Builders of packaging, winding and press-feeding machines need a brushless servo motor for axes that accelerate hard, run for long shifts and must stay put when the power is cut. It bolts to an existing machine face, drives a pulley, pinion or coupling clamped on its shaft, and runs from the customer's own servo drive in a washed-down, dusty hall. The drive needs fine position feedback, commutation signals and an over-temperature signal.

We expect to sell 500 a year. It is a premium product: performance and life come before price. The maker has a general machine shop and a motor assembly room, and can buy castings, forgings, pressings, mouldings, extrusions, sheet work, heat treatment, coatings and catalogue parts.

| Need | Target or limit |
|---|---|
| Supply | 460 V three-phase, 17 A continuous, 36 A for seconds |
| Torque | 27 N m at stall, 54 N m peak |
| Top speed | 4,000 rpm, both ways |
| Continuous power | 7 kW at 4,000 rpm in 40 °C air |
| Holding brake | 35 N m or more with power off; released by 24 V |
| Position feedback | 0.05° or finer, 5 V |
| Shaft side load | 1,000 N at mid-length of the shaft end |
| Bearing life | 20,000 h at that load and full speed |
| Protection | IP65 |
| Frame | 142 mm square |
| Length behind the mounting face | 370 mm at most |
| Height over the connectors, plugs off | 185 mm at most |
| Mass | 25 kg at most |
| Machine face | IEC FF165: pilot 130 j6, 3.5 mm high; four M10 screws on a 165 mm circle |
| Shaft end | plain, 32 k6, tip 58 mm from the mounting face, M12 centre thread |
| Customer's plugs | MIL-DTL-5015 size 22: eight-way power, nineteen-way feedback |

# The design

**Torque inside a 142 mm square**

Two duties pull apart. At stall I need 27 N m from 17 A, and all the loss is in the copper. At 4,000 rpm, 7 kW is 7,000 / 419 = 16.7 N m, and iron loss joins in. The same winding must make the torque and still leave voltage at full speed.

The frame allows a core of 127 mm outside diameter. With a 72 mm bore and 133.35 mm of iron, 27 N m asks for 27 / (2π × 0.036² × 0.133) = 25 kPa of shear at the bore, and the peak asks for twice that. Neodymium magnets can do this if the copper is well packed and cooled. Two-thirds of that length would save 44 mm, but gives only 18 N m at the same shear. I keep three magnet rows of 44.45 mm.

I weigh a one-piece core with a distributed winding against separate teeth. Loose wire pushed through slot openings would get in perhaps two-thirds of the copper. The stall loss, 3 × 17² × 0.275 Ω = 240 W, would become 360 W. With 24 W for the brake coil that passes the 375 W or so that I expect body and mounting plate to shed, before counting the longer end turns. So the core is twelve T-shaped segments, each wound in the open. Eight poles suit twelve teeth. They put 267 Hz in the iron at full speed, hence 0.35 mm M270-35A sheet.

Each tooth takes 22 turns of 1.8 mm copper in three nested layers, and four teeth in series make a phase. I estimate 99 V between lines at 1,000 rpm with warm magnets. That gives √3 × 99 / 104.7 = 1.64 N m/A, or 27.8 N m at 17 A. Twenty turns would give 25.3 N m and miss. Full speed at 17 A should take about 420 V of the 460 V, so there is little room for more turns.

**Holding the ring shut and getting the heat out**

A segmented yoke is only good if its joints are closed. V tongues align the segments, and the aluminium housing is shrunk over them with 0.1 mm. At 150 °C its bore grows by 23×10⁻⁶ × 130 × 127 = 0.38 mm, so the stator slides in. The fit also carries heat out and earths the core. Its weakness is that aluminium outgrows steel by about 0.0014 mm/K on this diameter, so 70 K of even warming uses up the squeeze. A 3 mm key therefore backs it. The peak puts 54 / 0.0635 = 850 N on it, 850 / (13 × 0.6) = 109 MPa on its narrow side contact in the housing, below the 170 MPa or so at which 6063-T6 yields. The key backs neither the heat path nor the earth, so the fit must be worked out at running temperatures, and the core given an earth strap if it can open. Heat-conducting epoxy fills the ends and slots and bonds the stator as well. The price is that a burnt winding means a new stator and housing.

Moulded PBT caps and aramid liners part wire from iron. Aramid separators stand between phases, and the tooth-to-tooth links run in glass sleeves. The star point is a bare wire crimped to the three tails, so no solder has to stand the winding's heat.

**Rotor and shaft**

Twenty-four magnets are glued into flat seats on one steel sleeve. At 4,000 rpm each pulls outward with 0.0282 × 0.033 × 419² = 163 N, about 0.17 MPa on its glue. A 0.3 mm glass band guards against a failed bond and leaves 0.5 mm of running clearance. The sleeve is shrunk on with 0.04 mm. That gives roughly 65 MPa of pressure and over 2,000 N m of grip at a friction of 0.12, so it needs no key.

The side load settles the front bearing. It acts 47 mm ahead of that bearing, and the bearings stand 256 mm apart, so the front one carries 1,000 × 303 / 256 = 1,184 N, or about 1.2 kN with the rotor's weight. A 6007, rated near 16 kN, lasts about 10,000 h at full speed. A 6207, near 25 kN, lasts (25 / 1.2)³ × 10⁶ / 240,000 = 38,000 h. The 6207 is fixed by shoulders and circlips. The 6205 behind it floats under a wave spring, because the body outgrows the shaft by about 0.23 mm over 80 K.

The lip seal's track runs at π × 0.035 × 4,000 / 60 = 7.3 m/s. I choose fluororubber on an induction-hardened, ground track. That needs a steel that hardens, so the shaft is 42CrMo4.

**Brake and encoder on one shaft**

The bought brake is spring-applied, holds 40 N m and is released by 24 V. Behind the rear bearing it would push the encoder some 42 mm further out on an overhung shaft. I put it between the bearings, screwed to the rear housing's wall. Its 59 mm passage clears the 52 mm bearing, so brake and rear housing come off together. Its disc slides on a splined hub with 2 mm of spline to spare, so body growth never presses it on a face.

The encoder has 2,048 lines, which makes 8,192 counts or 0.044°, and eight-pole commutation tracks. It sits on the shaft's tail with a soft spring mount on the bearing cap. The cap is steel, to shield it from the brake's field.

**A body around four bolt heads**

The M10 screws stand 58.3 mm from the axis both ways, inside the 142 mm square, so a plain square body would block them. Recesses 23 mm deep in the corners leave about 9.6 mm of radius round each screw. That takes a cap screw's head, but not a standard 20 mm washer; the buyer must take the 18 mm one of ISO 7092.

At 500 a year a die-cast body would not earn its tool. An extruded housing gets the recesses, key groove and lobe voids from a cheap die, and needs sawing, boring and tapping. Front flange and rear housing are turned and milled from 6061 bar, and the cover is milled from plate. Spigots centre the joints and dowels clock the two main ones. The sheets are another matter: 4,572 a motor is 2.3 million a year, so they get a compound die. The 12,000 caps a year justify a mould.

**Leads, assembly and service**

Phase, brake and switch leads pass a flat on the brake and go straight through one oval grommet. Three latching pairs join them to the power receptacle's pigtail, and the brake's and switch's pairs are reversed so that they can't be swapped. The encoder cable keeps to the other side. Earth ends on bare metal under a lock washer.

I wind the segments, close the ring, slide it into the hot housing and pot it. The rotor is built up, balanced and fitted to the front flange, then guided into the stator on a bar screwed into its tail. The rear housing follows with the brake and picks up the bearing 17.5 mm before home. Spring, cap, encoder, receptacles and cover go on from outside. For service the encoder comes off and the plugs part, then the rear housing pulls away.

**Against the brief**

- **Supply and torque:** designed for 460 V and 17 A; 27 and 54 N m are to be tested. At 36 A the voltage runs out before 4,000 rpm, so peak torque belongs to lower speeds. The 23 A contacts must also be proved at 36 A.
- **Speed and power:** 4,000 rpm and 7 kW are to be tested. I estimate 320 W of loss against 375 W shed with the winding at 130 °C, which puts it near 117 °C. The 27 N m is a stall rating and isn't continuous at full speed.
- **Over-temperature signal:** provided, opening at 130 °C. A single switch on one coil would see a stall that heats another phase late, so each phase has a switch of its own, and the three are in series. Links cross every coil of the second phase, but on its last coil the link runs far enough out to clear the switch by 2 mm.
- **Brake:** rated 40 N m against 35 N m, at 24 V; what it holds hot and worn isn't shown, and its maker must state it. The motor's peak can overdrive it, so the drive must take the torque off as the brake drops.
- **Feedback:** met, 0.044° against 0.05°, at 5 V, with commutation tracks for the eight poles.
- **Side load and life:** bearing fatigue met by calculation, 38,000 h against 20,000 h. The shaft bends with 11 MPa at its circlip groove, or 55 MPa with a notch factor of 5, against some 300 MPa in fatigue. The grease may give out first: its life must be worked out at the bearing's temperature, and is to be tested.
- **IP65:** to be tested, with the customer's plugs mated. Lip seal, three O-rings and two gaskets close the body. The seal has no dust lip and faces the bearing; it must be changed for one that keeps out dust and jets.
- **Size:** met. The frame is 142 mm, the length 15 + 246.5 + 64.5 + 5 = 331 mm of 370 mm, and the height 166.3 mm of 185 mm, over the dust cap.
- **Mass:** estimated at 22 kg, inside 25 kg; to be weighed.
- **Machine face, shaft end and plugs:** met, with a pilot 130 j6 by 3.5 mm, 11 mm holes on 165 mm, a 32 k6 shaft to 58 mm with M12, and size 22 receptacles of eight and nineteen pins, with the washer limit above.
- **Price:** not costed.

design.py (build123d, millimetres) builds the pieces and their assembly, and ends with product, the parts list, where each made piece names the folder of its shop programs. Its other words: bodies: what moves as one, the first standing still; joins: how the copies of a body hold; joints: a tree, each at 0 in the pose drawn; after: joints that move first; holds_by: the pair that keeps a setting, or hand, or load; flexible: thin and springy; cables: drawn only; order: each copy with the way it comes from, and how far; show: about six seconds of the product at work; in_place: wound, tied or threaded where it sits; yearly: how many are made in a year; spec: the ratings, loads, sizes and flows of such a product; drives: what moves each axis; tools: tool points with their payload. Part 1 of 3:

FILE: design.py
"""Brushless servo motor: 142 mm frame, three stacks, eight poles, 460 V, 17 A, 4,000 rpm, with holding brake.

Round pieces are built about their own Z, which becomes the motor's axis and points to the output end.
Their X runs across the motor and their Y up. Names that begin with X_ are places along the axis, from the mounting face.
"""

import math
from functools import cache

from build123d import *


UP = (Align.CENTER, Align.CENTER, Align.MIN)
DOWN = (Align.CENTER, Align.CENTER, Align.MAX)
THREADS = {3: (0.5, 2.5), 4: (0.7, 3.3), 5: (0.8, 4.2), 6: (1, 5), 12: (1.75, 10.2)}  # pitch, tap drill
CLEARANCE = {3: 3.4, 4: 4.5, 5: 5.5, 6: 6.6}
DRILL_POINT, REAM_STOCK, REAM_ROOM = 140, 0.2, 1
LEAD_IN = 0.5
EDGE_BREAK = 0.3

# Body
FRAME = 142
RECESS, RECESS_R, LOBE_R = 23, 12, 6  # the four corner recesses, which leave room for the mounting bolts
FLANGE_T, FLANGE_R = 15, 12
HOUSING_L = 246.5
REAR_L = 64.5
COVER_T = 5
X_HOUSING = -FLANGE_T
X_REAR = X_HOUSING - HOUSING_L
X_COVER = X_REAR - REAR_L

# Mounting face: IEC 60072 FF165, pilot j6
PILOT_D, PILOT_H = 130, 3.5
MOUNT_PCD, MOUNT_HOLE = 165, 11
FACE_RECESS = (68, 118)  # inner and outer diameter

# Body joints: O-rings squeezed by a quarter; joint faces, screw seats and threads stay bare and carry the earth
REGISTER, SPIGOT_L, SPIGOT_PLAY = 130, 8, 0.08
CORD, GLAND_DEEP, GLAND_W, GLAND_AT = 2, 1.5, 2.65, 2.5
BODY_SCREWS = [(sx * 63, sy * 39) for sx, sy in ((1, 1), (-1, 1), (-1, -1), (1, -1))]
BODY_SCREW, BODY_THREAD, COUNTERBORE = 6, 19, 11
FRONT_SCREW_L, FRONT_SINK = 25, 6.5
REAR_SCREW_L, REAR_SINK = 60, 20.5
FRONT_DOWEL, REAR_DOWEL = (65, 28), (-65, 28)
DOWEL_D, DOWEL_L, DOWEL_SLIP = 4, 12, 4.1
DOWEL_IN, DOWEL_ROOM = 7, 7  # depth in the housing, and of the hole in the mating piece
LOBE_VOIDS, LOBE_VOID_D = [(y, x) for x, y in BODY_SCREWS], 10  # keep the extrusion's walls even

# Front bearing 6207 and lip seal
FRONT_BEARING = (35, 72, 17)
X_FRONT_BEARING = -7
X_COLLAR = X_FRONT_BEARING - FRONT_BEARING[2]
SEAL = (35, 52, 7)
X_SEAL_SEAT = -4
SEAL_LAND_D, ABUTMENT_D, ABUTMENT_GAP = 48, 62, 1
BORE_CLIP_GROOVE, BORE_CLIP_SLOT, BORE_CLIP_T = 75, 2.65, 2.5  # DIN 472
BOSS_D, X_BOSS = 88, -31.5
FLANGE_POCKET_D, X_FLANGE_POCKET = 116, -10

# Stator: twelve T segments
TEETH, PHASES = 12, 3
TOOTH_PITCH = 360 / TEETH
FIRST_TOOTH = 240
STATOR_D, STATOR_BORE, BOND = 127, 72, 0.04
SHRINK = 0.1  # the housing goes over the core at 150 C; its bare seat shuts the yoke joints, takes the heat and earths the sheets
STACKS, STACK_L = 3, 44.45
CORE_L = STACKS * STACK_L
SHEET = 0.35  # with its bonding varnish; thin, for little loss at 267 Hz
SHEETS = round(CORE_L / SHEET)
X_CORE = -49.5
X_STATOR = X_CORE - CORE_L / 2
TOOTH_W, TOOTH_FROM, TOOTH_TO = 11.5, 39, 55.5
SHOE_SLOPE, SLOT_OPENING, SLOT_R = 30, 2.2, 0.5
TONGUE_AT, TONGUE_H, TONGUE_PLAY = 60.5, 1.5, 0.03  # a V at each yoke joint keeps the ring round
STACKING_AT, STACKING_HOLE = 59, (2, 4)  # for the stacking bar, and then for the caps' pegs
STATOR_KEY = (3, 3, 16, 2.2, 0.2)  # DIN 6885 A: width, height, length, depth in its seat, chamfer
KEY_TOOTH, KEY_GROOVE = 1, (3.3, 64.5)  # the key clocks the core in an extruded groove: its width, and the radius of its floor
STATOR_BAND, STATOR_BAND_H = (0.3, 5), 6.5  # thickness and width; height over the core

# Stack caps, slot liners and phase separators
CAP_T, CAP_FROM, CAP_R, CAP_DRAFT = 1.5, 36.6, 62, 1
CAP_INNER_WALL, CAP_OUTER_WALL = (14, 9), (26, 12)  # width, height
CAP_NOTCH, CAP_PEG_L, CAP_PEG_PLAY = 2.6, 2.5, 0.1
CAP_CORE, CAP_GATE_STUB = (40.5, 55), 0.1
LINER_T, LINER_YOKE, LINER_SHOE = 0.25, 8.5, 3.4
LINER_L = CORE_L + 2 * CAP_T
SEPARATOR_T, SEPARATOR_FROM, SEPARATOR_TO, SEPARATOR_H = 0.5, 37.5, 57.2, 13

# Winding: 22 turns a tooth in three nested layers, 88 turns a phase
COPPER_D, WIRE_D, WIRE_PITCH, WIRE_BEND = 1.8, 1.94, 2, 3  # IEC 60317-13, grade 3, class 200; bare, and over its enamel
LAYERS = (8, 8, 6)
FIRST_TURN = (54.2, TOOTH_W / 2 + LINER_T + WIRE_PITCH / 2)
LAYER_STEP = WIRE_PITCH * math.sin(math.radians(60))
END_TURN = CORE_L / 2 + CAP_T - LINER_T  # where the first layer begins to turn round the cap
LAYER_LIFT = 0.3  # at the rear end each layer lies across the one below, not in its grooves
RIDES = (1, 2, 0.6)  # further lift of the turn that climbs to a layer, and of the two that cross that turn
START_AT = (FIRST_TURN[0] + 2 * WIRE_BEND, -FIRST_TURN[1])
LINK_H, LINK_CHORDS = 16.5, 4  # height behind the core of the spirals from tooth to tooth, which lie side by side and never cross
LINK_SLEEVE, LINK_SLEEVE_H = (2, 3), (SEPARATOR_H + 0.3, 7.5)  # bore and outside; the heights at which it begins and ends
START_H, STAR_H, TAIL_L, STRIPPED = 19, 23, 12, 8
BARREL_L, CRIMP_SQUEEZE = 7, 0.04  # a crimp's grip on each wire
STAR_PITCH, STAR_CRIMP_D = 1.9, 4  # an open barrel, as its wings are closed round two wires side by side
SPLICE_D, SPLICE_BORE, SPLICE_L, SPLICE_H = 3.9, 2.3, 15, START_H - BARREL_L  # DIN 46341 B; resin covers it and grips its lead
SWITCH, SWITCH_AT, SWITCH_PAD = (12, 7, 4), 44, (14, 15, 0.5)  # the switch's cap and the pad make a double insulation
SWITCH_TEETH = (0, 11, 10)  # a coil of each phase; no link crosses the first two, and on the third it runs outside the switch
SWITCH_LEADS = [(48.5, 1.5), (48.5, -1.5)]
POT_FRONT, POT_REAR = 16, 28.5

# Rotor: eight poles in three rows, 0.8 from the teeth; the sleeve and the rings are ground, and shrunk on at 250 C with 0.04
POLES = 8
ROTOR_SEAT, MAGNET_T, AIR_GAP = 38, 5, 0.8
ROTOR_D = STATOR_BORE - 2 * AIR_GAP
SLEEVE_D, SLEEVE_FLATS = 66, ROTOR_D - 2 * MAGNET_T  # over the ribs, and across the magnets' seats
MAGNET_W, MAGNET_EDGE, MAGNET_GLUE, MAGNET_GAP = 22, 1.5, 0.03, 0.1
MAGNET_SEAT_W = MAGNET_W + MAGNET_GAP
RING_T, BAND_T, BAND_LAP = 5, 0.3, 4
X_ROWS = [X_CORE - (k + 0.5) * STACK_L for k in range(STACKS)]
X_RINGS = [X_CORE + RING_T / 2, X_CORE - CORE_L - RING_T / 2]

# Brake: its disc floats on a splined hub, and its bore passes over the rear bearing, so that it comes off with the rear housing
BRAKE_D, BRAKE_L, BRAKE_PCD, BRAKE_SLEEVE, BRAKE_PASSAGE = 104, 42, 90, 9, 59
BRAKE_FLAT = 45  # from the axis; it leaves the leads a straight way
BRAKE_FLANGE, BRAKE_DISC, BRAKE_PLATE, BRAKE_GAP = 6, 7, 5, 0.2
BRAKE_BORE, BRAKE_HUB, BRAKE_HUB_L, HUB_KEYWAY = 30, 42, 25, 3.3
BRAKE_KEY = (8, 7, 20, 4, 0.3)  # DIN 6885 A
SPLINE_D, SPLINE_MODULE, SPLINE_TEETH, SPLINE_FLANK = 58, 2, 28, 30  # DIN 5480
SPLINE_L, SPLINE_PLAY, SPLINE_LEAD = 13, 0.05, 1.5
DISC_FLOAT = 2  # the spline runs on so far behind the disc: tolerances and the body's growth take 0.5
BRAKE_SCREWS, BRAKE_SCREW, BRAKE_SCREW_L, BRAKE_SINK, BRAKE_THREAD = (90, 210, 330), 5, 45, 7, 12
BRAKE_LEADS_AT, BRAKE_LEADS_H = 14, 26
X_HUB = X_REAR + BRAKE_FLANGE - DISC_FLOAT

# Rear housing: bearing wall and feedback cavity
SPIGOT_BORE, BRAKE_PILOT_L, BRAKE_PILOT_PLAY = 120, 2, 0.06
WALL_T, CAVITY_D = 22.5, 116
X_FLOOR = X_REAR - WALL_T
REAR_BEARING = (25, 52, 15)
X_REAR_BEARING = -264
X_SPRING = X_REAR_BEARING - REAR_BEARING[2]
SPRING = (51.6, 43.5, 0.6, 2.4)  # outside, inside, strip, working height; 4.81 free
BEARING_LEAD = (1.5, 1)  # the seat picks up the bearing 17.5 before home; spline, spigot and dowel follow in turn
WAY, WAY_POCKET = (0, -49), (36, 18)  # the cable way, in line with the brake's flat
GROMMET_RIM, GROMMET_HOLE, GROMMET_BORE, GROMMET_PANEL, GROMMET_LIP = (34, 16), (30, 12), (26, 8), 3, 2  # the plugs pass through it
EARTH_AT, EARTH_SCREW, EARTH_SCREW_L, EARTH_THREAD = (43.5, -58), 4, 10, 9
LUG_T, LUG_END, LUG_TUBE, LOCK_WASHER_T = 1.6, 14, 4.2, 1.2

# Plugs between the power receptacle's pigtail and the stator, brake and switch, tied in a stack beside the encoder
PHASE_PAIR, SIGNAL_PAIR = (21, 24, 10), (6.5, 16, 7)  # the socket's height and length, and the length of the plug's grip
PAIR_W, PAIR_WALL, PAIR_KEY, PHASE_PITCH, SIGNAL_PITCH = 10, 1.5, 0.8, 5.7, 3
PAIRS_AT, TIE_SCREW_AT = (43, 12), (43, 2)
TIE, TIE_HEAD = (1, 2.5), (3.6, 5, 4.7)
TIE_MOUNT, TIE_TAB, TIE_ROOF = (7.4, 7, 6), 1.5, 1.5  # the saddle's width, length and height
TIE_SCREW, TIE_SCREW_L = 4, 8
PHASE_PAIR_H = TIE_MOUNT[2] + PHASE_PAIR[0] / 2  # heights over the floor
BRAKE_PAIR_H, SWITCH_PAIR_H = (TIE_MOUNT[2] + PHASE_PAIR[0] + (k + 0.5) * SIGNAL_PAIR[0] for k in range(2))

# Bearing cap and encoder
BEARING_CAP_D, BEARING_CAP_T, BEARING_CAP_BORE = 78, 5, 42
BEARING_CAP_SPIGOT = X_SPRING - SPRING[3] - X_FLOOR
CAP_SCREW_R, CAP_SCREWS, CAP_SCREW, CAP_SCREW_L, CAP_THREAD = 34, (30, 150, 270), 4, 12, 9
X_ENCODER = X_FLOOR - BEARING_CAP_T
ENCODER_D, ENCODER_FROM, ENCODER_L, ENCODER_BORE, ENCODER_HUB = 53, 9, 32, 15, 20
ENCODER_SEAT, ENCODER_WEB, ENCODER_SCREW_L = 17, 5, 16
ENCODER_BOSS, ENCODER_BOSS_FROM = 32, 3
MOUNT_T, MOUNT_H, MOUNT_RING = 0.3, 7, (45, 55)  # the ring stands clear of cap and case, and gives 0.5 each way along the axis
BLADE_W, BLADE_L, BLADE_PAD = 10, 11, 4
EAR_R, EARS, EAR_SWING, EAR_W = 33, (0, 180), 8, 8
EAR_SCREW, EAR_SCREW_L, WASHER_T = 3, 5, 0.5
PLUG, PLUG_AT, PLUG_H, PLUG_SOCKET = (7, 14, 7), 225, 21, 2.5
PLUG_R = ENCODER_D / 2 + PLUG_SOCKET

# End cover
COVER_SPIGOT_L, COVER_SPIGOT_D, COVER_POCKET_D, COVER_POCKET = 1.5, 115.8, 109, 1.5
COVER_GLAND_D = 119
COVER_SCREW_R, COVER_SCREW, COVER_SCREW_L, COVER_THREAD = 66.5, 4, 12, 9
COVER_HEAD, COVER_SINK = 2.24 * COVER_SCREW, 9.1  # ISO 10642

# Receptacles: MIL-DTL-5015 box mount, shell 22, thread 1 3/8-18 UNEF
X_SOCKETS, SOCKET_Y = -303, 21
SOCKET_FLANGE, SOCKET_FLANGE_T, SOCKET_FLANGE_R, SOCKET_HOLES = 41.3, 3.2, 4, 31.75
SOCKET_D, SOCKET_H, SOCKET_BORE = 34.9, 22.2, 31.4
SOCKET_BACK_D, SOCKET_BACK_L, INSERT_D, INSERT_TOP, CUP_END = 31.8, 10, 28.6, 8, 17
PIN_R, PIN_TURN, PIN_D, PIN_TOP = 8.6, 189, 2.4, 20.5
PORT_D, PORT_DEEP, SOCKET_SCREW, SOCKET_SCREW_L, SOCKET_THREAD = 32.5, 28, 3, 10, 7.5
GASKET_T, GASKET_SQUEEZED = 1, 0.8
Z_SOCKETS = FRAME + GASKET_SQUEEZED
DUST_CAP_RIM, DUST_CAP_D, DUST_CAP_H, DUST_CAP_T = 40, 37, 14, 1.3
DUST_CAP_R, DUST_CAP_GATE = 1, (4, 0.2)
LABEL, X_LABEL = (63.5, 38, 2), -228.5  # length, width, corner
STICKER, X_STICKER = (38, 16, 0.5), -86
FILM_T = 0.2

# Shaft: smooth 32 k6 end with a DIN 332 centre hole
X_TIP, X_SHOULDER, X_END = 58, PILOT_H + 1.5, X_ENCODER - ENCODER_SEAT  # a hub with a 1.5 chamfer stops 0.95 clear of the flange
TIP_CHAMFER, TIP_THREAD, TIP_TAPPED, TIP_CENTRE = 1.5, 12, 28, 16
END_THREAD, END_TAPPED, END_CENTRE = 5, 13, 7
RELIEF_W, RELIEF_DEEP = 2, 0.3
COLLAR_D = 43
# Each step: diameter, from, to, ground; from the collar outward
FRONT_STEPS = [(35.01, X_COLLAR, X_SHOULDER, True), (32.01, X_SHOULDER, X_TIP, True)]
REAR_STEPS = [
    (ROTOR_SEAT + 0.04, X_CORE + RING_T, X_CORE - CORE_L - RING_T - 1, True),
    (36, X_CORE - CORE_L - RING_T - 1, X_HUB + BRAKE_HUB_L, False),
    (BRAKE_BORE - 0.02, X_HUB + BRAKE_HUB_L, X_REAR_BEARING, True),
    (25.01, X_REAR_BEARING, X_FLOOR, True),
    (ENCODER_BORE - 0.02, X_FLOOR, X_END, True),
]
# DIN 471 rings by shaft size: groove, slot, thickness, lug, back, plier hole, lug width, gap, rear face
SHAFT_CLIPS = {
    35: (33, 1.6, 1.5, 5.6, 3.9, 2.5, 5, 5, X_FRONT_BEARING),
    30: (28.6, 1.6, 1.5, 5, 3.5, 2, 4, 4.2, X_HUB - 1.5),
    25: (23.9, 1.3, 1.2, 4.4, 3, 2, 4, 4.2, X_SPRING - 1.2),
}
CLIP_GROOVES = [(c[0], c[8] + (c[2] - c[1]) / 2, c[1]) for c in SHAFT_CLIPS.values()]  # diameter, rear wall, width
X_BRAKE_KEY = X_HUB + BRAKE_HUB_L / 2

# Leads
POWER_LEAD, SIGNAL_LEAD, ENCODER_CABLE, ENCODER_CORE = 3.2, 1.5, 4.5, 0.9


def polar(r, angle):
    return r * math.cos(math.radians(angle)), r * math.sin(math.radians(angle))


def circle_of(r, angles):
    return [polar(r, a) for a in angles]


MOUNT_HOLES, COVER_SCREWS = (circle_of(r, range(45, 360, 90)) for r in (MOUNT_PCD / 2, COVER_SCREW_R))
SOCKET_CORNERS = [(sx * SOCKET_HOLES / 2, sy * SOCKET_HOLES / 2) for sx in (-1, 1) for sy in (-1, 1)]
POWER_PINS = [(0, 0), *circle_of(PIN_R, [PIN_TURN + k * 360 / 7 for k in range(7)])]
FEEDBACK_PINS = [*circle_of(10, range(15, 360, 30)), *circle_of(5, range(0, 360, 60)), (0, 0)]


def half_section(points):
    """A face to revolve about Z, from (radius, z) points."""
    with BuildSketch(Plane.XZ) as section:
        Polygon(*points, align=None)
    return section.sketch


def drill_point(d):
    return d / 2 / math.tan(math.radians(DRILL_POINT / 2))


def drilled_depth(d, tapped):
    """Full diameter of the tap drill: three pitches past the thread."""
    return tapped + 3 * THREADS[d][0]


@cache
def tapped_hole(d, tapped):
    """A blind thread that runs down from z = 0."""
    core, deep = THREADS[d][1], drilled_depth(d, tapped)
    with BuildPart() as hole:
        revolve(half_section([(0, 0), (d / 2, 0), (d / 2, -tapped), (core / 2, -tapped), (core / 2, -deep), (0, -deep - drill_point(core))]), Axis.Z)
    return hole.part


def reamed_hole(d, deep):
    """A blind dowel hole that runs down from z = 0; its drill goes a little further."""
    core, drilled = d - REAM_STOCK, deep + REAM_ROOM
    with BuildPart() as hole:
        revolve(half_section([(0, 0), (d / 2, 0), (d / 2, -deep), (core / 2, -deep), (core / 2, -drilled), (0, -drilled - drill_point(core))]), Axis.Z)
    return hole.part


@cache
def body_outline():
    with BuildSketch() as outline:
        Rectangle(FRAME, FRAME - 2 * RECESS)
        Rectangle(FRAME - 2 * RECESS, FRAME)
        fillet([v for v in outline.vertices() if max(abs(v.X), abs(v.Y)) < FRAME / 2 - 1], RECESS_R)
        fillet([v for v in outline.vertices() if max(abs(v.X), abs(v.Y)) > FRAME / 2 - 0.01], LOBE_R)
    return outline.sketch


def spigot(z, way):
    """Outline of a spigot with its O-ring groove, from its root at z to its end."""
    r, floor = (REGISTER - SPIGOT_PLAY) / 2, REGISTER / 2 - GLAND_DEEP
    points = [(r, 0), (r, GLAND_AT), (floor, GLAND_AT), (floor, GLAND_AT + GLAND_W), (r, GLAND_AT + GLAND_W), (r, SPIGOT_L - LEAD_IN), (r - LEAD_IN, SPIGOT_L)]
    return [(x, z + way * h) for x, h in points]


def mouth(d, z, way, deep=LEAD_IN, wide=LEAD_IN):
    """The lead-in of a bore that opens at z and runs the given way."""
    return [(d / 2 + wide, z), (d / 2, z + way * deep)]


SEAL_LEAD = (1.5, 0.55)  # 20 degrees, where rubber slides in
X_BORE_CLIP = X_COLLAR - (BORE_CLIP_T + BORE_CLIP_SLOT) / 2  # rear wall of its groove
PILOT = [(PILOT_D / 2 - LEAD_IN, PILOT_H), (PILOT_D / 2, PILOT_H - LEAD_IN), (PILOT_D / 2, 0)]
BOSS = [(BOSS_D / 2, X_HOUSING - SPIGOT_L), (BOSS_D / 2, X_BOSS + LEAD_IN), (BOSS_D / 2 - LEAD_IN, X_BOSS)]
SEAL_BORE = [*mouth(SEAL[1], PILOT_H, -1, *SEAL_LEAD), (SEAL[1] / 2, X_SEAL_SEAT), (SEAL_LAND_D / 2, X_SEAL_SEAT)]
BEARING_BORE = [
    *mouth(FRONT_BEARING[1], X_BOSS, 1), (FRONT_BEARING[1] / 2, X_FRONT_BEARING), (ABUTMENT_D / 2, X_FRONT_BEARING),
    (ABUTMENT_D / 2, X_FRONT_BEARING + ABUTMENT_GAP), (SEAL_LAND_D / 2, X_FRONT_BEARING + ABUTMENT_GAP),
]


def flange_outline():
    with BuildSketch() as outline:
        RectangleRounded(FRAME, FRAME, FLANGE_R)
    return outline.sketch


def make_front_flange():
    with BuildPart() as flange:
        extrude(flange_outline(), amount=-FLANGE_T)
        chamfer(flange.edges().filter_by(Plane.XY), EDGE_BREAK)
        revolve(half_section([(0, PILOT_H), *PILOT, (0, 0)]), Axis.Z)
        revolve(half_section([(0, X_HOUSING), *spigot(X_HOUSING, -1), *BOSS, (0, X_BOSS)]), Axis.Z)
        revolve(half_section([(0, PILOT_H), *SEAL_BORE, *BEARING_BORE[::-1], (0, X_BOSS)]), Axis.Z, mode=Mode.SUBTRACT)
        with Locations((0, 0, X_BORE_CLIP)):
            Cylinder(BORE_CLIP_GROOVE / 2, BORE_CLIP_SLOT, align=UP, mode=Mode.SUBTRACT)
        with BuildSketch():  # leaves the pilot as a ring
            Circle(FACE_RECESS[1] / 2)
            Circle(FACE_RECESS[0] / 2, mode=Mode.SUBTRACT)
        extrude(amount=PILOT_H, mode=Mode.SUBTRACT)
        with BuildSketch(Plane.XY.offset(X_FLANGE_POCKET)):  # between spigot and bearing boss
            Circle(FLANGE_POCKET_D / 2)
            Circle(BOSS_D / 2, mode=Mode.SUBTRACT)
        extrude(amount=X_BOSS, mode=Mode.SUBTRACT)
        with Locations(*MOUNT_HOLES):
            Hole(MOUNT_HOLE / 2)
        with Locations(*BODY_SCREWS):
            CounterBoreHole(CLEARANCE[BODY_SCREW] / 2, COUNTERBORE / 2, FRONT_SINK)
        with Locations(Location((*FRONT_DOWEL, X_HOUSING), (180, 0, 0))):
            add(reamed_hole(DOWEL_SLIP, DOWEL_ROOM), mode=Mode.SUBTRACT)
    return flange.part


# The stator goes in from the front, leads first, and stops on a step. Its long seat is bored from both ends,
# so the step is low enough for the boring bar to pass; it is short, to leave resin round the splices. z = 0 is the housing's front face
SEAT_D, STOP_D, STOP_L, BORE_RAMP = STATOR_D - SHRINK, STATOR_D - 1.2, 4, 4
Z_SEAT, Z_STOP = X_CORE + POT_FRONT + 1.5 - X_HOUSING, X_CORE - CORE_L - X_HOUSING
Z_STOP_END = Z_STOP - STOP_L
HOUSING_FRONT_BORE = [*mouth(REGISTER, 0, -1, *SEAL_LEAD), (REGISTER / 2, Z_SEAT + BORE_RAMP), (SEAT_D / 2, Z_SEAT)]
HOUSING_REAR_BORE = [*mouth(REGISTER, -HOUSING_L, 1, *SEAL_LEAD), (REGISTER / 2, Z_STOP_END - BORE_RAMP), (STOP_D / 2, Z_STOP_END), (STOP_D / 2, Z_STOP)]
STOP_RELIEF = (SEAT_D + 0.6, 3.15)  # diameter, width
KEY_ANGLE = FIRST_TOOTH + KEY_TOOTH * TOOTH_PITCH


def make_housing():
    with BuildPart() as housing:
        with BuildSketch():
            add(body_outline())
            Rectangle(KEY_GROOVE[1], KEY_GROOVE[0], rotation=KEY_ANGLE, align=(Align.MIN, Align.CENTER), mode=Mode.SUBTRACT)
        extrude(amount=-HOUSING_L)
        with Locations(*LOBE_VOIDS):
            Hole(LOBE_VOID_D / 2)
        revolve(half_section([(0, 0), *HOUSING_FRONT_BORE, (SEAT_D / 2, Z_STOP), *HOUSING_REAR_BORE[::-1], (0, -HOUSING_L)]), Axis.Z, mode=Mode.SUBTRACT)
        with Locations((0, 0, Z_STOP)):
            Cylinder(STOP_RELIEF[0] / 2, STOP_RELIEF[1], align=UP, mode=Mode.SUBTRACT)
        for z, tilt, dowel in ((0, 0, FRONT_DOWEL), (-HOUSING_L, 180, REAR_DOWEL)):
            with Locations(*[Location((*at, z), (tilt, 0, 0)) for at in BODY_SCREWS]):
                add(tapped_hole(BODY_SCREW, BODY_THREAD), mode=Mode.SUBTRACT)
            with Locations(Location((*dowel, z), (tilt, 0, 0))):
                add(reamed_hole(DOWEL_D, DOWEL_IN), mode=Mode.SUBTRACT)
    return housing.part


# z = 0 is the rear housing's joint face, and the face that carries the brake
BRAKE_PILOT_D = BRAKE_D + BRAKE_PILOT_PLAY
REAR_SEAT_D = REAR_BEARING[1] + 0.02
WALL_BORE = [
    *mouth(SPIGOT_BORE, SPIGOT_L, -1), (SPIGOT_BORE / 2, BRAKE_PILOT_L), *mouth(BRAKE_PILOT_D, BRAKE_PILOT_L, -1),
    (BRAKE_PILOT_D / 2, 0), *mouth(REAR_SEAT_D, 0, -1, *BEARING_LEAD),
]
CAVITY = [*mouth(CAVITY_D, -REAR_L, 1), (CAVITY_D / 2, -WALL_T), *mouth(REAR_SEAT_D, -WALL_T, 1)]
PORTS = [(side * SOCKET_Y, X_SOCKETS - X_REAR) for side in (1, -1)]  # across, along
PORT_SCREWS = [(x + a, z + b) for x, z in PORTS for a, b in SOCKET_CORNERS]


def make_rear_housing():
    with BuildPart() as rear:
        extrude(body_outline(), amount=-REAR_L)
        chamfer(rear.edges().group_by(Axis.Z)[0], EDGE_BREAK)
        revolve(half_section([(0, 0), *spigot(0, 1), (0, SPIGOT_L)]), Axis.Z)
        revolve(half_section([(0, SPIGOT_L), *WALL_BORE, *CAVITY[::-1], (0, -REAR_L)]), Axis.Z, mode=Mode.SUBTRACT)
        with BuildSketch(Plane.XY.offset(-REAR_L)):  # groove for the cover's O-ring
            Circle(COVER_GLAND_D / 2 + GLAND_W)
            Circle(COVER_GLAND_D / 2, mode=Mode.SUBTRACT)
        extrude(amount=GLAND_DEEP, mode=Mode.SUBTRACT)
        for size, floor in ((WAY_POCKET, GROMMET_PANEL - WALL_T), (GROMMET_HOLE, -WALL_T)):  # the cable way
            with BuildSketch(Plane.XY.offset(floor)):
                with Locations(WAY):
                    SlotOverall(*size)
            extrude(amount=BRAKE_PILOT_L - floor, mode=Mode.SUBTRACT)
        with Locations(*circle_of(BRAKE_PCD / 2, BRAKE_SCREWS)):
            add(tapped_hole(BRAKE_SCREW, BRAKE_THREAD), mode=Mode.SUBTRACT)
        with Locations(REAR_DOWEL):
            add(reamed_hole(DOWEL_SLIP, DOWEL_ROOM), mode=Mode.SUBTRACT)
        with Locations(*[Location((*at, -REAR_L), (180, 0, 0)) for at in BODY_SCREWS]):
            CounterBoreHole(CLEARANCE[BODY_SCREW] / 2, COUNTERBORE / 2, REAR_SINK)
        with Locations(*[Location((*at, -REAR_L), (180, 0, 0)) for at in COVER_SCREWS]):
            add(tapped_hole(COVER_SCREW, COVER_THREAD), mode=Mode.SUBTRACT)
        with Locations(*[Location((*at, -WALL_T), (180, 0, 0)) for at in circle_of(CAP_SCREW_R, CAP_SCREWS)]):
            add(tapped_hole(CAP_SCREW, CAP_THREAD), mode=Mode.SUBTRACT)
        for at, d in ((polar(*EARTH_AT), EARTH_SCREW), (TIE_SCREW_AT, TIE_SCREW)):
            with Locations(Location((*at, -WALL_T), (180, 0, 0))):
                add(tapped_hole(d, EARTH_THREAD), mode=Mode.SUBTRACT)
        with Locations(*[Location((x, FRAME / 2, z), (-90, 0, 0)) for x, z in PORTS]):
            Cylinder(PORT_D / 2, PORT_DEEP, align=DOWN, mode=Mode.SUBTRACT)
        with Locations(*[Location((x, FRAME / 2, z), (-90, 0, 0)) for x, z in PORT_SCREWS]):
            add(tapped_hole(SOCKET_SCREW, SOCKET_THREAD), mode=Mode.SUBTRACT)
    return rear.part


def make_end_cover():
    with BuildPart() as cover:
        extrude(body_outline(), amount=-COVER_T)
        chamfer(cover.edges().filter_by(Plane.XY), EDGE_BREAK)
        Cylinder(COVER_SPIGOT_D / 2, COVER_SPIGOT_L, align=UP)
        chamfer(cover.edges().group_by(Axis.Z)[-1], LEAD_IN)
        with Locations((0, 0, -COVER_POCKET)):
            Cylinder(COVER_POCKET_D / 2, COVER_POCKET + COVER_SPIGOT_L, align=UP, mode=Mode.SUBTRACT)
        with Locations(*[Location((*at, -COVER_T), (180, 0, 0)) for at in COVER_SCREWS]):
            CounterSinkHole(CLEARANCE[COVER_SCREW] / 2, COVER_SINK / 2, counter_sink_angle=90)
    return cover.part


CAP_SPIGOT_R = (REAR_BEARING[1] - SPIGOT_PLAY) / 2
BEARING_CAP = [
    (CAP_SPIGOT_R - LEAD_IN, BEARING_CAP_SPIGOT), (CAP_SPIGOT_R, BEARING_CAP_SPIGOT - LEAD_IN), (CAP_SPIGOT_R, 0),
    (BEARING_CAP_D / 2 - EDGE_BREAK, 0), (BEARING_CAP_D / 2, -EDGE_BREAK), (BEARING_CAP_D / 2, -BEARING_CAP_T),
]


def make_bearing_cap():
    """Seats the wave spring, carries the encoder and shields it from the brake's field."""
    with BuildPart() as cap:
        revolve(half_section([(BEARING_CAP_BORE / 2, BEARING_CAP_SPIGOT), *BEARING_CAP, (BEARING_CAP_BORE / 2, -BEARING_CAP_T)]), Axis.Z)
        with Locations(*circle_of(CAP_SCREW_R, CAP_SCREWS)):
            Hole(CLEARANCE[CAP_SCREW] / 2)
        with Locations(*circle_of(EAR_R, EARS)):
            Hole(EAR_SCREW / 2)
    return cap.part


def step_outline(step, stock=0):
    """One step of the shaft from its shoulder to its lead-in; stock is left on a side for grinding."""
    d, start, end, ground = step
    r, way = d / 2 + stock * ground, math.copysign(1, end - start)
    long, high = {X_TIP: (TIP_CHAMFER, TIP_CHAMFER), X_SHOULDER: SEAL_LEAD}.get(end, (LEAD_IN, LEAD_IN))
    return [(r, start), (r, end - way * long * (1 + stock * ground / high)), (d / 2 - high, end)]


# Diameter, rear wall and width of the relief at each ground shoulder
RELIEFS = [(d - 2 * RELIEF_DEEP, start if end > start else start - RELIEF_W, RELIEF_W) for d, start, end, ground in FRONT_STEPS + REAR_STEPS if ground]


def make_shaft():
    front, rear = ([p for step in steps for p in step_outline(step)] for steps in (FRONT_STEPS, REAR_STEPS))
    with BuildPart() as shaft:
        revolve(half_section([(0, X_END), *rear[::-1], (COLLAR_D / 2, rear[0][1]), (COLLAR_D / 2, X_COLLAR), *front, (0, X_TIP)]), Axis.Z)
        for d, z, wide in RELIEFS + CLIP_GROOVES:
            revolve(half_section([(d / 2, z), (COLLAR_D, z), (COLLAR_D, z + wide), (d / 2, z + wide)]), Axis.Z, mode=Mode.SUBTRACT)
        wide, high, long, deep, _ = BRAKE_KEY
        with BuildSketch(Plane((0, BRAKE_BORE / 2 - deep, X_BRAKE_KEY), (0, 0, 1), (0, 1, 0))):
            SlotOverall(long, wide)
        extrude(amount=high, mode=Mode.SUBTRACT)
        for z, tilt, d, tapped, centre in ((X_TIP, 0, TIP_THREAD, TIP_TAPPED, TIP_CENTRE), (X_END, 180, END_THREAD, END_TAPPED, END_CENTRE)):
            with Locations(Location((0, 0, z), (tilt, 0, 0))):
                add(tapped_hole(d, tapped), mode=Mode.SUBTRACT)
                Cone(0, centre / 2, centre / 2 / math.tan(math.radians(30)), align=DOWN, mode=Mode.SUBTRACT)
    return shaft.part


def make_rotor_sleeve():
    """Eight flat seats; the ribs between them set the poles' pitch and keep the magnets apart."""
    with BuildPart() as sleeve:
        Cylinder(SLEEVE_D / 2, CORE_L)
        Hole(ROTOR_SEAT / 2)
        chamfer(sleeve.edges().filter_by(GeomType.CIRCLE), LEAD_IN)
        with PolarLocations(SLEEVE_FLATS / 2, POLES):
            Box(MAGNET_T, MAGNET_SEAT_W, CORE_L, align=(Align.MIN, Align.CENTER, Align.CENTER), mode=Mode.SUBTRACT)
    return sleeve.part


def make_balance_ring():
    """Closes the magnet rows at each end, and the band ties it to them; it is drilled as needed when the rotor is balanced."""
    with BuildPart() as ring:
        Cylinder(ROTOR_D / 2, RING_T)
        Hole(ROTOR_SEAT / 2)
        chamfer(ring.edges().filter_by(GeomType.CIRCLE), LEAD_IN)
    return ring.part


def make_magnet():
    """Thinned toward its edges, for a sinusoidal field and little cogging."""
    x, y = SLEEVE_FLATS / 2 + MAGNET_GLUE, MAGNET_W / 2
    with BuildPart() as magnet:
        with BuildSketch():
            with BuildLine():
                Polyline((x + MAGNET_EDGE, -y), (x, -y), (x, y), (x + MAGNET_EDGE, y))
                ThreePointArc((x + MAGNET_EDGE, y), (ROTOR_D / 2, 0), (x + MAGNET_EDGE, -y))
            make_face()
        extrude(amount=(STACK_L - MAGNET_GAP) / 2, both=True)
    return magnet.part


def make_rotor_band():
    with BuildPart() as band:
        Cylinder(ROTOR_D / 2 + BAND_T, CORE_L + 2 * BAND_LAP)
        Hole(ROTOR_D / 2 + 0.02)
    return band.part


# A segment lies with its tooth along +X; these points are on its +Y side
HALF_PITCH = TOOTH_PITCH / 2
SLOT_LINE = Vector(polar(1, HALF_PITCH))
SLOT_ACROSS = Vector(polar(1, HALF_PITCH - 90))
SHOE_WAY = Vector(polar(1, 90 + SHOE_SLOPE))
SHOE_ROOT, YOKE_ROOT = Vector(TOOTH_FROM, TOOTH_W / 2), Vector(TOOTH_TO, TOOTH_W / 2)
SHOE_BACK = SHOE_ROOT + SHOE_WAY * ((SLOT_OPENING / 2 - SHOE_ROOT.dot(SLOT_ACROSS)) / SHOE_WAY.dot(SLOT_ACROSS))
SHOE_TIP = SLOT_LINE * math.sqrt((STATOR_BORE / 2) ** 2 - (SLOT_OPENING / 2) ** 2) + SLOT_ACROSS * (SLOT_OPENING / 2)
YOKE_END = SLOT_LINE * (TOOTH_TO / SLOT_LINE.X)


@cache
def tee_outline():
    side = [(p.X, p.Y) for p in (SHOE_TIP, SHOE_BACK, SHOE_ROOT, YOKE_ROOT, YOKE_END, SLOT_LINE * (STATOR_D / 2))]
    other = [(x, -y) for x, y in side]
    with BuildSketch() as tee:
        with BuildLine():
            Polyline(*side)
            Polyline(*other)
            ThreePointArc(side[0], (STATOR_BORE / 2, 0), other[0])
            ThreePointArc(side[-1], (STATOR_D / 2, 0), other[-1])
        make_face()
        fillet([v for v in tee.vertices() if abs(abs(v.Y) - TOOTH_W / 2) < 0.01], SLOT_R)
    return tee.sketch


def make_lamination():
    with BuildPart() as lamination:
        with BuildSketch():
            add(tee_outline())
            with Locations(polar(TONGUE_AT, HALF_PITCH)):
                RegularPolygon(TONGUE_H, 4, rotation=HALF_PITCH)
            with Locations(polar(TONGUE_AT, -HALF_PITCH)):
                RegularPolygon(TONGUE_H + TONGUE_PLAY, 4, rotation=-HALF_PITCH, mode=Mode.SUBTRACT)
            with Locations((STACKING_AT, 0)):
                Rectangle(*STACKING_HOLE, mode=Mode.SUBTRACT)
            with Locations((STATOR_D / 2, 0)):  # one segment's notch takes the key; resin runs down the others
                Rectangle(2 * STATOR_KEY[3], STATOR_KEY[0], mode=Mode.SUBTRACT)
        extrude(amount=SHEET)
    return lamination.part


def cap_outline():
    with BuildSketch() as outline:
        add(tee_outline())
        Circle(CAP_R, mode=Mode.INTERSECT)
        with Locations((CAP_FROM, 0)):  # stays clear of the neighbours' tongues
            Rectangle(STATOR_D, CAP_OUTER_WALL[0] + 0.6, align=(Align.MIN, Align.CENTER), mode=Mode.INTERSECT)
    return outline.sketch


def cap_walls():
    """The inner wall, and the outer one with two notches for the wire's ends."""
    with BuildPart() as walls:
        with BuildSketch(Plane.XY.offset(CAP_T)):
            with Locations((CAP_FROM, 0)):
                Rectangle(CAP_T, CAP_INNER_WALL[0], align=(Align.MIN, Align.CENTER))
        extrude(amount=CAP_INNER_WALL[1], taper=CAP_DRAFT)
        with BuildSketch(Plane.XY.offset(CAP_T)):
            with Locations((TOOTH_TO, 0)):
                Rectangle(CAP_T + 0.3, CAP_OUTER_WALL[0], align=(Align.MIN, Align.CENTER))
            with Locations((TOOTH_TO, FIRST_TURN[1]), (TOOTH_TO, -FIRST_TURN[1])):
                Rectangle(4 * CAP_T, CAP_NOTCH - 0.2, mode=Mode.SUBTRACT)
        extrude(amount=CAP_OUTER_WALL[1], taper=CAP_DRAFT)
    return walls.part


def make_stack_cap():
    with BuildPart() as cap:
        extrude(cap_outline(), amount=CAP_T)
        add(cap_walls())
        with BuildSketch(Plane((CAP_FROM + CAP_T / 2, 0, CAP_T), (0, 1, 0), (1, 0, 0))):  # the saddle that the wire turns round
            Circle(TOOTH_W / 2)
            Rectangle(TOOTH_W, TOOTH_W, align=(Align.CENTER, Align.MIN), mode=Mode.INTERSECT)
        extrude(amount=TOOTH_TO - CAP_FROM)
        add(saddle_core(), mode=Mode.SUBTRACT)
        with BuildSketch(Plane((STACKING_AT, 0, 0), (1, 0, 0), (0, 0, -1))):
            Rectangle(*[side - CAP_PEG_PLAY for side in STACKING_HOLE])
        extrude(amount=CAP_PEG_L, taper=3 * CAP_DRAFT)
    return cap.part


def saddle_core():
    r = TOOTH_W / 2 - CAP_T
    with BuildPart() as core:
        with BuildSketch():
            with Locations((sum(CAP_CORE) / 2, 0)):
                Rectangle(CAP_CORE[1] - CAP_CORE[0], TOOTH_W)
        extrude(amount=TOOTH_W, taper=2 * CAP_DRAFT)
        with BuildSketch(Plane.YZ):
            with BuildLine():
                Polyline((r, CAP_T), (r + 0.1, 0), (-r - 0.1, 0), (-r, CAP_T))
                ThreePointArc((-r, CAP_T), (0, CAP_T + r), (r, CAP_T))
            make_face()
        extrude(amount=STATOR_D, mode=Mode.INTERSECT)
    return core.part


LINER_BACK = [SHOE_ROOT + SHOE_WAY * LINER_SHOE, SHOE_ROOT, YOKE_ROOT, YOKE_ROOT + Vector(0, LINER_YOKE)]  # the side that lies on the iron


def make_slot_liner():
    with BuildPart() as liner:
        with BuildSketch():
            with BuildLine():
                back = FilletPolyline(*LINER_BACK, radius=SLOT_R)
                offset(back, LINER_T, side=Side.LEFT)
            make_face()
        extrude(amount=LINER_L / 2, both=True)
    return liner.part


def separator_outline(room=0):
    with BuildSketch() as outline:
        with Locations(Rot(0, 0, HALF_PITCH) * Pos((SEPARATOR_FROM + SEPARATOR_TO) / 2, 0)):
            Rectangle(SEPARATOR_TO - SEPARATOR_FROM + room, SEPARATOR_T + room)
    return outline.sketch


def make_phase_separator():
    """Stands in the middle of a slot, between the coils of two phases, and runs on between their end turns."""
    with BuildPart() as separator:
        extrude(separator_outline(), amount=CORE_L / 2 + SEPARATOR_H, both=True)
    return separator.part


def band_outline(room=0):
    draft = (STATOR_BAND_H - CAP_T) * math.tan(math.radians(CAP_DRAFT))
    x, y = TOOTH_TO + CAP_T + 0.3 - draft, CAP_OUTER_WALL[0] / 2 - draft
    with BuildSketch() as outline:
        for out, mode in ((STATOR_BAND[0] + room, Mode.ADD), (-room, Mode.SUBTRACT)):
            Polygon(*[Vector(x + out, side * y).rotate(Axis.Z, k * TOOTH_PITCH) for k in range(TEETH) for side in (-1, 1)], align=None, mode=mode)
    return outline.sketch


def make_stator_band():
    """Wound tight round the caps' outer walls, one at each end: they hold the ring of segments shut until the housing grips it."""
    with BuildPart() as band:
        extrude(band_outline(), amount=STATOR_BAND[1])
    return band.part


def eased(corners, radius):
    """Where a line through these corners starts, enters and leaves its bends, and ends: (point, direction)."""
    corners = [Vector(c) for c in corners]
    ways = [(b - a).normalized() for a, b in zip(corners, corners[1:])]
    stations = [(corners[0], ways[0])]
    for corner, a, b in zip(corners[1:], ways, ways[1:]):
        back = radius * math.tan(math.radians(a.get_angle(b)) / 2)
        stations += [(corner - a * back, a), (corner + b * back, b)]
    return stations + [(corners[-1], ways[-1])]


def turns():
    """Radial place, half width and layer of each turn, in the order of winding."""
    x, out = FIRST_TURN[0], []
    for layer, count in enumerate(LAYERS):
        way = 1 if layer % 2 else -1
        out += [(x + way * k * WIRE_PITCH, FIRST_TURN[1] + layer * LAYER_STEP, layer) for k in range(count)]
        x = out[-1][0] + way * WIRE_PITCH / 2
    return out


FINISH_AT = turns()[-1][:2]
CROWN = END_TURN + (len(LAYERS) - 1) * LAYER_LIFT + max(RIDES) + math.hypot(FINISH_AT[1], WIRE_PITCH / 2) + WIRE_D / 2  # top of the rear end turns


def on_tooth(tooth, at, behind):
    """A point of that tooth, so far behind the core."""
    return Vector(*at, -CORE_L / 2 - behind).rotate(Axis.Z, tooth * TOOTH_PITCH)


def lead_in(tooth):
    """Down over the yoke, and through the cap's notch to the first turn."""
    turn, first = END_TURN - CORE_L / 2, (FIRST_TURN[0], -FIRST_TURN[1])
    return [on_tooth(tooth, START_AT, turn + WIRE_BEND), on_tooth(tooth, first, turn + WIRE_BEND), on_tooth(tooth, first, 0)]


def link_corners(tooth):
    """From this tooth's last turn, in a spiral that rests on the end turns, to the start of the phase's next tooth."""
    a, b = Vector(FINISH_AT), Vector(START_AT).rotate(Axis.Z, PHASES * TOOTH_PITCH)
    shares = [k / LINK_CHORDS for k in range(LINK_CHORDS + 1)]
    spiral = [a.normalized().rotate(Axis.Z, share * a.get_angle(b)) * (a.length + share * (b.length - a.length)) for share in shares]
    return [on_tooth(tooth, (p.X, p.Y), LINK_H) for p in spiral]


LINKED_TEETH, LAST_TOOTH = range(0, TEETH - PHASES, PHASES), TEETH - PHASES


def on_tail(tooth, out, above=0):
    """A point so far along that tooth's tail, which is bent toward the tooth before."""
    root, before = (on_tooth(k, FINISH_AT, STAR_H + above) for k in (tooth, tooth - 1))
    return root + (before - root).normalized() * out


def lead_ways(stripped=0):
    """One phase outside its coils: the start, three links from tooth to tooth, and the tail."""
    start = [on_tooth(0, START_AT, START_H - stripped), *lead_in(0)]
    links = [[on_tooth(k, FINISH_AT, 0), *link_corners(k), *lead_in(k + PHASES)] for k in LINKED_TEETH]
    tail = [on_tooth(LAST_TOOTH, FINISH_AT, 0), on_tail(LAST_TOOTH, 0), on_tail(LAST_TOOTH, TAIL_L - stripped)]
    return [eased(corners, WIRE_BEND) for corners in (start, *links, tail)]


def coil_way(tooth):
    """The turns lie nested along the tooth, and cross the layer below at the rear end."""
    ahead, stations = Vector(0, 0, 1), []
    rides = {sum(LAYERS[:layer]) - 1 + k: lift for layer in range(1, len(LAYERS)) for k, lift in enumerate(RIDES)}
    for n, ((x, y, layer), after) in enumerate(zip(turns(), [*turns()[1:], None])):
        stations += [(Vector(x, -y, END_TURN), ahead), (Vector(x, y, END_TURN), -ahead)]
        if after:
            z = -END_TURN - layer * LAYER_LIFT - rides.get(n, 0)
            stations += [(Vector(x, y, z), -ahead), (Vector(after[0], -after[1], z), ahead)]
    return [(p.rotate(Axis.Z, tooth * TOOTH_PITCH), way) for p, way in stations]


def tidied(stations):
    """Without stations that repeat, or that lie inside a straight."""
    out = []
    for p, way in stations:
        if out and (p - out[-1][0]).length < 1e-6:
            continue
        if len(out) > 1 and all((way - w).length < 1e-9 for _, w in out[-2:]):
            out.pop()
        out.append((p, way))
    return out


def phase_way(stripped=0):
    leads = lead_ways(stripped)
    return tidied(leads[0] + [s for k, lead in enumerate(leads[1:]) for s in coil_way(k * PHASES) + lead])


def wire_along(stations, d, bore=0):
    path = Wire([Edge.make_line(a, b) if (way - after).length < 1e-9 else Edge.make_tangent_arc(a, way, b) for (a, way), (b, after) in zip(stations, stations[1:])])
    with BuildPart() as wire:
        with BuildSketch(Plane(stations[0][0], z_dir=stations[0][1])):
            Circle(d / 2)
            if bore:
                Circle(bore / 2, mode=Mode.SUBTRACT)
        sweep(path=path, clean=False)
    return wire.part


def make_phase_winding():
    """One unbroken enamelled wire over every third tooth, with both ends stripped."""
    way = phase_way(STRIPPED)
    with BuildPart() as winding:
        add(wire_along(way, WIRE_D), clean=False)
        for (end, heading), outward in ((way[0], -1), (way[-1], 1)):
            with BuildSketch(Plane(end, z_dir=heading * outward)):
                Circle(COPPER_D / 2)
            extrude(amount=STRIPPED, clean=False)
    return winding.part


def make_link_sleeve():
    """Parts a link from the other phases' end turns and links."""
    corners = [on_tooth(0, FINISH_AT, LINK_SLEEVE_H[0]), *link_corners(0), on_tooth(PHASES, START_AT, LINK_SLEEVE_H[1])]
    return wire_along(eased(corners, WIRE_BEND), LINK_SLEEVE[1], LINK_SLEEVE[0])


STAR_TEETH = range(LAST_TOOTH, TEETH)
STAR_CRIMPS = [Location(Plane(on_tail(k, TAIL_L - STRIPPED / 2, STAR_PITCH / 2), (0, 0, 1), on_tail(k, 1) - on_tail(k, 0))) for k in STAR_TEETH]


def star_way():
    corners = [on_tail(LAST_TOOTH, TAIL_L, STAR_PITCH), *[on_tail(k, 0, STAR_PITCH) for k in STAR_TEETH[:-1]], on_tail(STAR_TEETH[-1], TAIL_L - STRIPPED, STAR_PITCH)]
    return eased(corners, WIRE_BEND)


def make_star_link():
    """A bare wire that lies along the three tails; a barrel is crimped over each pair, so that no solder carries current."""
    return wire_along(star_way(), COPPER_D)


def crimp_outline(room=0):
    with BuildSketch() as outline:
        SlotCenterToCenter(STAR_PITCH, STAR_CRIMP_D + room)
    return outline.sketch


def make_star_crimp():
    with BuildPart() as barrel:
        extrude(crimp_outline(), amount=BARREL_L / 2, both=True)
        with GridLocations(STAR_PITCH, 0, 2, 1):
            Hole((COPPER_D - CRIMP_SQUEEZE) / 2)
    return barrel.part


def make_splice():
    """As crimped on the winding's wire; the other end takes the lead's strands."""
    with BuildPart() as splice:
        Cylinder(SPLICE_D / 2, SPLICE_L, align=DOWN)
        Hole((COPPER_D - CRIMP_SQUEEZE) / 2, depth=BARREL_L)
        with Locations((0, 0, -SPLICE_L)):
            Cylinder(SPLICE_BORE / 2, BARREL_L, align=UP, mode=Mode.SUBTRACT)
    return splice.part


PAD_H = CROWN - max(RIDES) + RIDES[-1]  # the pads lie inside the highest end turn, on the next one
PAD_PLACES = [Rot(0, 0, k * TOOTH_PITCH) * Pos(SWITCH_AT, 0, -PAD_H) for k in SWITCH_TEETH]
SWITCH_PLACES = [place * Pos(0, 0, -SWITCH_PAD[2]) for place in PAD_PLACES]


def make_switch_pad():
    with BuildPart() as pad:
        Box(*SWITCH_PAD, align=DOWN)
    return pad.part

def make_thermal_switch():
    with BuildPart() as switch:
        Box(*SWITCH, align=DOWN)
        fillet(switch.edges().filter_by(Axis.X), 1.2)
    return switch.part


def segment_room():
    """What one wound segment keeps free of resin."""
    reach, inner, outer = FINISH_AT[1] + WIRE_D / 2 + 0.08, CAP_FROM + CAP_T / 2, TOOTH_TO + CAP_T / 2
    innermost = turns()[LAYERS[0]][0]
    coil = [(outer, 0), (outer, reach), (FINISH_AT[0] - 0.3, reach), (innermost - 0.5, reach - LAYER_STEP - 0.05), (inner, reach - 3.5), (inner, 0)]
    rear = FINISH_AT[1] + WIRE_D / 2 - CROWN
    with BuildPart() as room:
        with BuildSketch(Plane.XY.offset(END_TURN)):
            Polygon(*coil, *[(x, -y) for x, y in coil[-2:0:-1]], align=None)
        extrude(amount=rear - END_TURN)
        for z, way in ((END_TURN, 1), (rear, -1)):
            with BuildSketch(Plane.XY.offset(z)):
                Polygon(*coil, align=None)
            revolve(axis=Axis((0, 0, z), (way, 0, 0)), revolution_arc=180)
        # From, to, width and length of the room for the caps' walls and bases, and for the liners' legs
        blocks = [
            (CAP_FROM - BOND, TOOTH_FROM, CAP_INNER_WALL[0] + BOND, LINER_L + 2 * CAP_INNER_WALL[1]),
            (CAP_FROM - BOND, TOOTH_FROM + 1, 2 * SHOE_BACK.Y + 0.3, LINER_L),
            (TOOTH_TO - LINER_T - BOND, TOOTH_TO + CAP_T + 0.4, CAP_OUTER_WALL[0] + BOND, LINER_L + 2 * CAP_OUTER_WALL[1]),
            (TOOTH_TO - LINER_T - BOND, CAP_R + CAP_GATE_STUB + BOND, 2 * LINER_BACK[-1].Y + BOND, LINER_L),
        ]
        for start, end, wide, long in blocks:
            with Locations(((start + end) / 2, 0, 0)):
                Box(end - start, wide, long)
    return room.part


def make_potting():
    """Poured round a mandrel, in the housing: a ring over each end, joined through the slots.

    The resin in the notches and between the turns isn't drawn"""
    front = [(SEAT_D, 0), (SEAT_D, POT_FRONT)]  # the housing's bore, and the height over the core
    rear = [(STOP_D, 0), (STOP_D, STOP_L), (REGISTER, STOP_L + BORE_RAMP), (REGISTER, POT_REAR)]
    start, *links, tail = map(tidied, lead_ways())
    channels = [*[wire_along(way, WIRE_PITCH + 0.1) for way in (start, tail)], *[wire_along(way, LINK_SLEEVE[1] + BOND) for way in links]]
    with BuildPart() as potting:
        with BuildSketch():
            Circle(YOKE_END.length + 0.5)
            Circle(STATOR_BORE / 2 + BOND, mode=Mode.SUBTRACT)
            with PolarLocations(0, TEETH):
                add(tee_outline(), mode=Mode.SUBTRACT)
        extrude(amount=CORE_L / 2, both=True)
        for way, wall in ((1, front), (-1, rear)):
            ring = [*[((d - BOND) / 2, h) for d, h in wall], (STATOR_BORE / 2 + BOND, wall[-1][1]), (STATOR_BORE / 2 + BOND, 0)]
            revolve(half_section([(r, way * (CORE_L / 2 + h)) for r, h in ring]), Axis.Z)
        with Locations(*[on_tooth(k, START_AT, SPLICE_H) for k in range(PHASES)]):
            Cylinder(SPLICE_D / 2 + 0.02, SPLICE_L, align=DOWN, mode=Mode.SUBTRACT)
            Cylinder(POWER_LEAD / 2 + 0.1, POT_REAR, align=DOWN, mode=Mode.SUBTRACT)
        with BuildSketch(*STAR_CRIMPS):
            add(crimp_outline(BOND))
        extrude(amount=STRIPPED / 2 + 0.1, both=True, mode=Mode.SUBTRACT)
        add(wire_along(star_way(), STAR_PITCH + 0.1), mode=Mode.SUBTRACT)
        with Locations(*[place * Pos(0, 0, 0.5) for place in PAD_PLACES]):
            Box(*SWITCH_PAD[:2], SWITCH_PAD[2] + 0.5, align=DOWN, mode=Mode.SUBTRACT)
        with Locations(*SWITCH_PLACES):
            Box(*SWITCH, align=DOWN, mode=Mode.SUBTRACT)
        with Locations(*[on_tooth(k, at, POT_REAR) for k in SWITCH_TEETH for at in SWITCH_LEADS]):
            Cylinder(SIGNAL_LEAD / 2 + 0.1, POT_REAR + CORE_L / 2 - CROWN - 1, align=UP, mode=Mode.SUBTRACT)
        with BuildSketch(*[Rot(tilt, 0, 0) * Pos(0, 0, CORE_L / 2 + STATOR_BAND_H) for tilt in (0, 180)]):
            add(band_outline(BOND / 2))
        extrude(amount=STATOR_BAND[1], mode=Mode.SUBTRACT)
        with BuildSketch():
            with PolarLocations(0, TEETH):
                add(separator_outline(BOND))
        extrude(amount=CORE_L / 2 + SEPARATOR_H, both=True, mode=Mode.SUBTRACT)
        add([Rot(0, 0, k * TOOTH_PITCH) * channel for channel in channels for k in range(PHASES)], mode=Mode.SUBTRACT, clean=False)
        with PolarLocations(0, TEETH):
            add(segment_room(), mode=Mode.SUBTRACT, clean=False)
    return potting.part


def raceway(size):
    """Radius of the ball circle, and of a ball."""
    return (size[0] + size[1]) / 4, 0.15 * (size[1] - size[0])


def inner_ring(size):
    circle, ball = raceway(size)
    with BuildPart() as ring:
        Cylinder(circle - 0.6 * ball, size[2], align=UP)
        Hole(size[0] / 2)
        chamfer(ring.edges().filter_by(GeomType.CIRCLE).group_by(SortBy.RADIUS)[0], LEAD_IN)
        with Locations((0, 0, size[2] / 2)):
            Torus(circle, ball + 0.02, mode=Mode.SUBTRACT)
    return ring.part


def outer_ring(size):
    """With its two seals; balls and cage are drawn as one ring"""
    circle, ball = raceway(size)
    with BuildPart() as ring:
        Cylinder(size[1] / 2, size[2], align=UP)
        chamfer(ring.edges().filter_by(GeomType.CIRCLE), LEAD_IN)
        Hole(circle + 0.6 * ball)
        with Locations((0, 0, 0.9), (0, 0, size[2] - 0.9)):
            Cylinder(circle + ball, 1.2)
        Hole(circle - 0.6 * ball + 0.25)
        with Locations((0, 0, size[2] / 2)):
            Torus(circle, ball)
    return ring.part


def make_front_inner_ring():
    return inner_ring(FRONT_BEARING)


def make_front_outer_ring():
    return outer_ring(FRONT_BEARING)


def make_rear_inner_ring():
    return inner_ring(REAR_BEARING)


def make_rear_outer_ring():
    return outer_ring(REAR_BEARING)


def make_wave_spring():
    outside, inside, strip, high = SPRING
    wave = (high - strip) / 2
    rims = [Edge.make_spline([(*polar(d / 2, a), wave + wave * math.cos(math.radians(3 * a))) for a in range(0, 360, 10)], periodic=True) for d in (inside, outside)]
    with BuildPart() as spring:
        extrude(Face.make_surface_from_curves(*rims), amount=strip, dir=(0, 0, 1))
    return spring.part


def make_lip_seal():
    """The air side lies on z = 0."""
    r, room, wide = SEAL[0] / 2, (SEAL[1] - SEAL[0]) / 2, SEAL[2]
    case = [(0.93, 0), (1, 0.1), (1, 0.9), (0.93, 1), (0.76, 1), (0.72, 0.95), (0.72, 0.28)]
    lip = [(0.3, 0.28), (0.25, 0.42), (0.3, 0.56), (0.3, 0.76), (0.36, 0.8), (0.36, 0.88), (0.3, 0.95), (0.23, 0.95), (0, 0.72), (0.205, 0.28), (0.22, 0)]
    with BuildPart() as seal:
        with BuildSketch(Plane.XZ):
            Polygon(*[(r + a * room, b * wide) for a, b in case], *[(r + a * wide, b * wide) for a, b in lip], align=None)
            with Locations((r + 0.34 * wide, 0.66 * wide)):
                Circle(0.07 * wide)  # garter spring
        revolve(axis=Axis.Z)
    return seal.part


def make_o_ring(bore):
    with BuildPart() as ring:
        Torus((bore + CORD) / 2, CORD / 2)
    return ring.part


def make_shaft_circlip(size):
    groove, _, thick, lug, back, hole, wide, gap, _ = SHAFT_CLIPS[size]
    inner, across = groove / 2, (gap + wide) / 2
    with BuildPart() as ring:
        with BuildSketch() as flat:
            with Locations((0, 0.2 * back)):
                Circle(inner + 0.8 * back)
            with Locations((-across, -0.6 * inner), (across, -0.6 * inner)):
                Rectangle(wide, inner + lug, align=(Align.CENTER, Align.MAX))
            Circle(inner + lug, mode=Mode.INTERSECT)
            Circle(inner, mode=Mode.SUBTRACT)
            Rectangle(gap, inner + 2 * lug, align=(Align.CENTER, Align.MAX), mode=Mode.SUBTRACT)
            fillet(flat.vertices(), 0.15 * back)
            down = math.sqrt((inner + lug - hole) ** 2 - across**2)
            with Locations((-across, -down), (across, -down)):
                Circle(hole / 2, mode=Mode.SUBTRACT)
        extrude(amount=thick)
    return ring.part


def make_bore_circlip():
    outer, lug, back, hole, gap = BORE_CLIP_GROOVE / 2, 7.8, 6.4, 3, 9.6
    reach, across = outer - lug + hole, gap / 2 + hole
    turn = math.asin(across / reach)
    with BuildPart() as ring:
        with BuildSketch() as flat:
            Circle(outer + back)
            with Locations((0, -0.2 * back)):
                Circle(outer - 0.8 * back, mode=Mode.SUBTRACT)
            with Locations(Rot(0, 0, math.degrees(turn)) * Pos(-gap / 4, -outer)):
                Rectangle(2 * hole + gap / 2, 2 * lug)
            mirror(about=Plane.YZ)
            Circle(outer, mode=Mode.INTERSECT)
            Rectangle(gap, 2 * outer, align=(Align.CENTER, Align.MAX), mode=Mode.SUBTRACT)
            fillet(flat.vertices(), 0.2 * back)
            with Locations(*[(side * across, -reach * math.cos(turn)) for side in (-1, 1)]):
                Circle(hole / 2, mode=Mode.SUBTRACT)
        extrude(amount=BORE_CLIP_T)
    return ring.part


def make_key(size):
    wide, high, long, _, edge = size
    with BuildPart() as key:
        with BuildSketch():
            SlotOverall(long, wide)
        extrude(amount=high)
        chamfer(key.edges().filter_by(Plane.XY), edge)
    return key.part


def brake_outline(d):
    with BuildSketch() as outline:
        Circle(d / 2)
        Circle(BRAKE_PASSAGE / 2, mode=Mode.SUBTRACT)
        with Locations((0, -BRAKE_FLAT)):
            Rectangle(d, d, align=(Align.CENTER, Align.MAX), mode=Mode.SUBTRACT)
    return outline.sketch
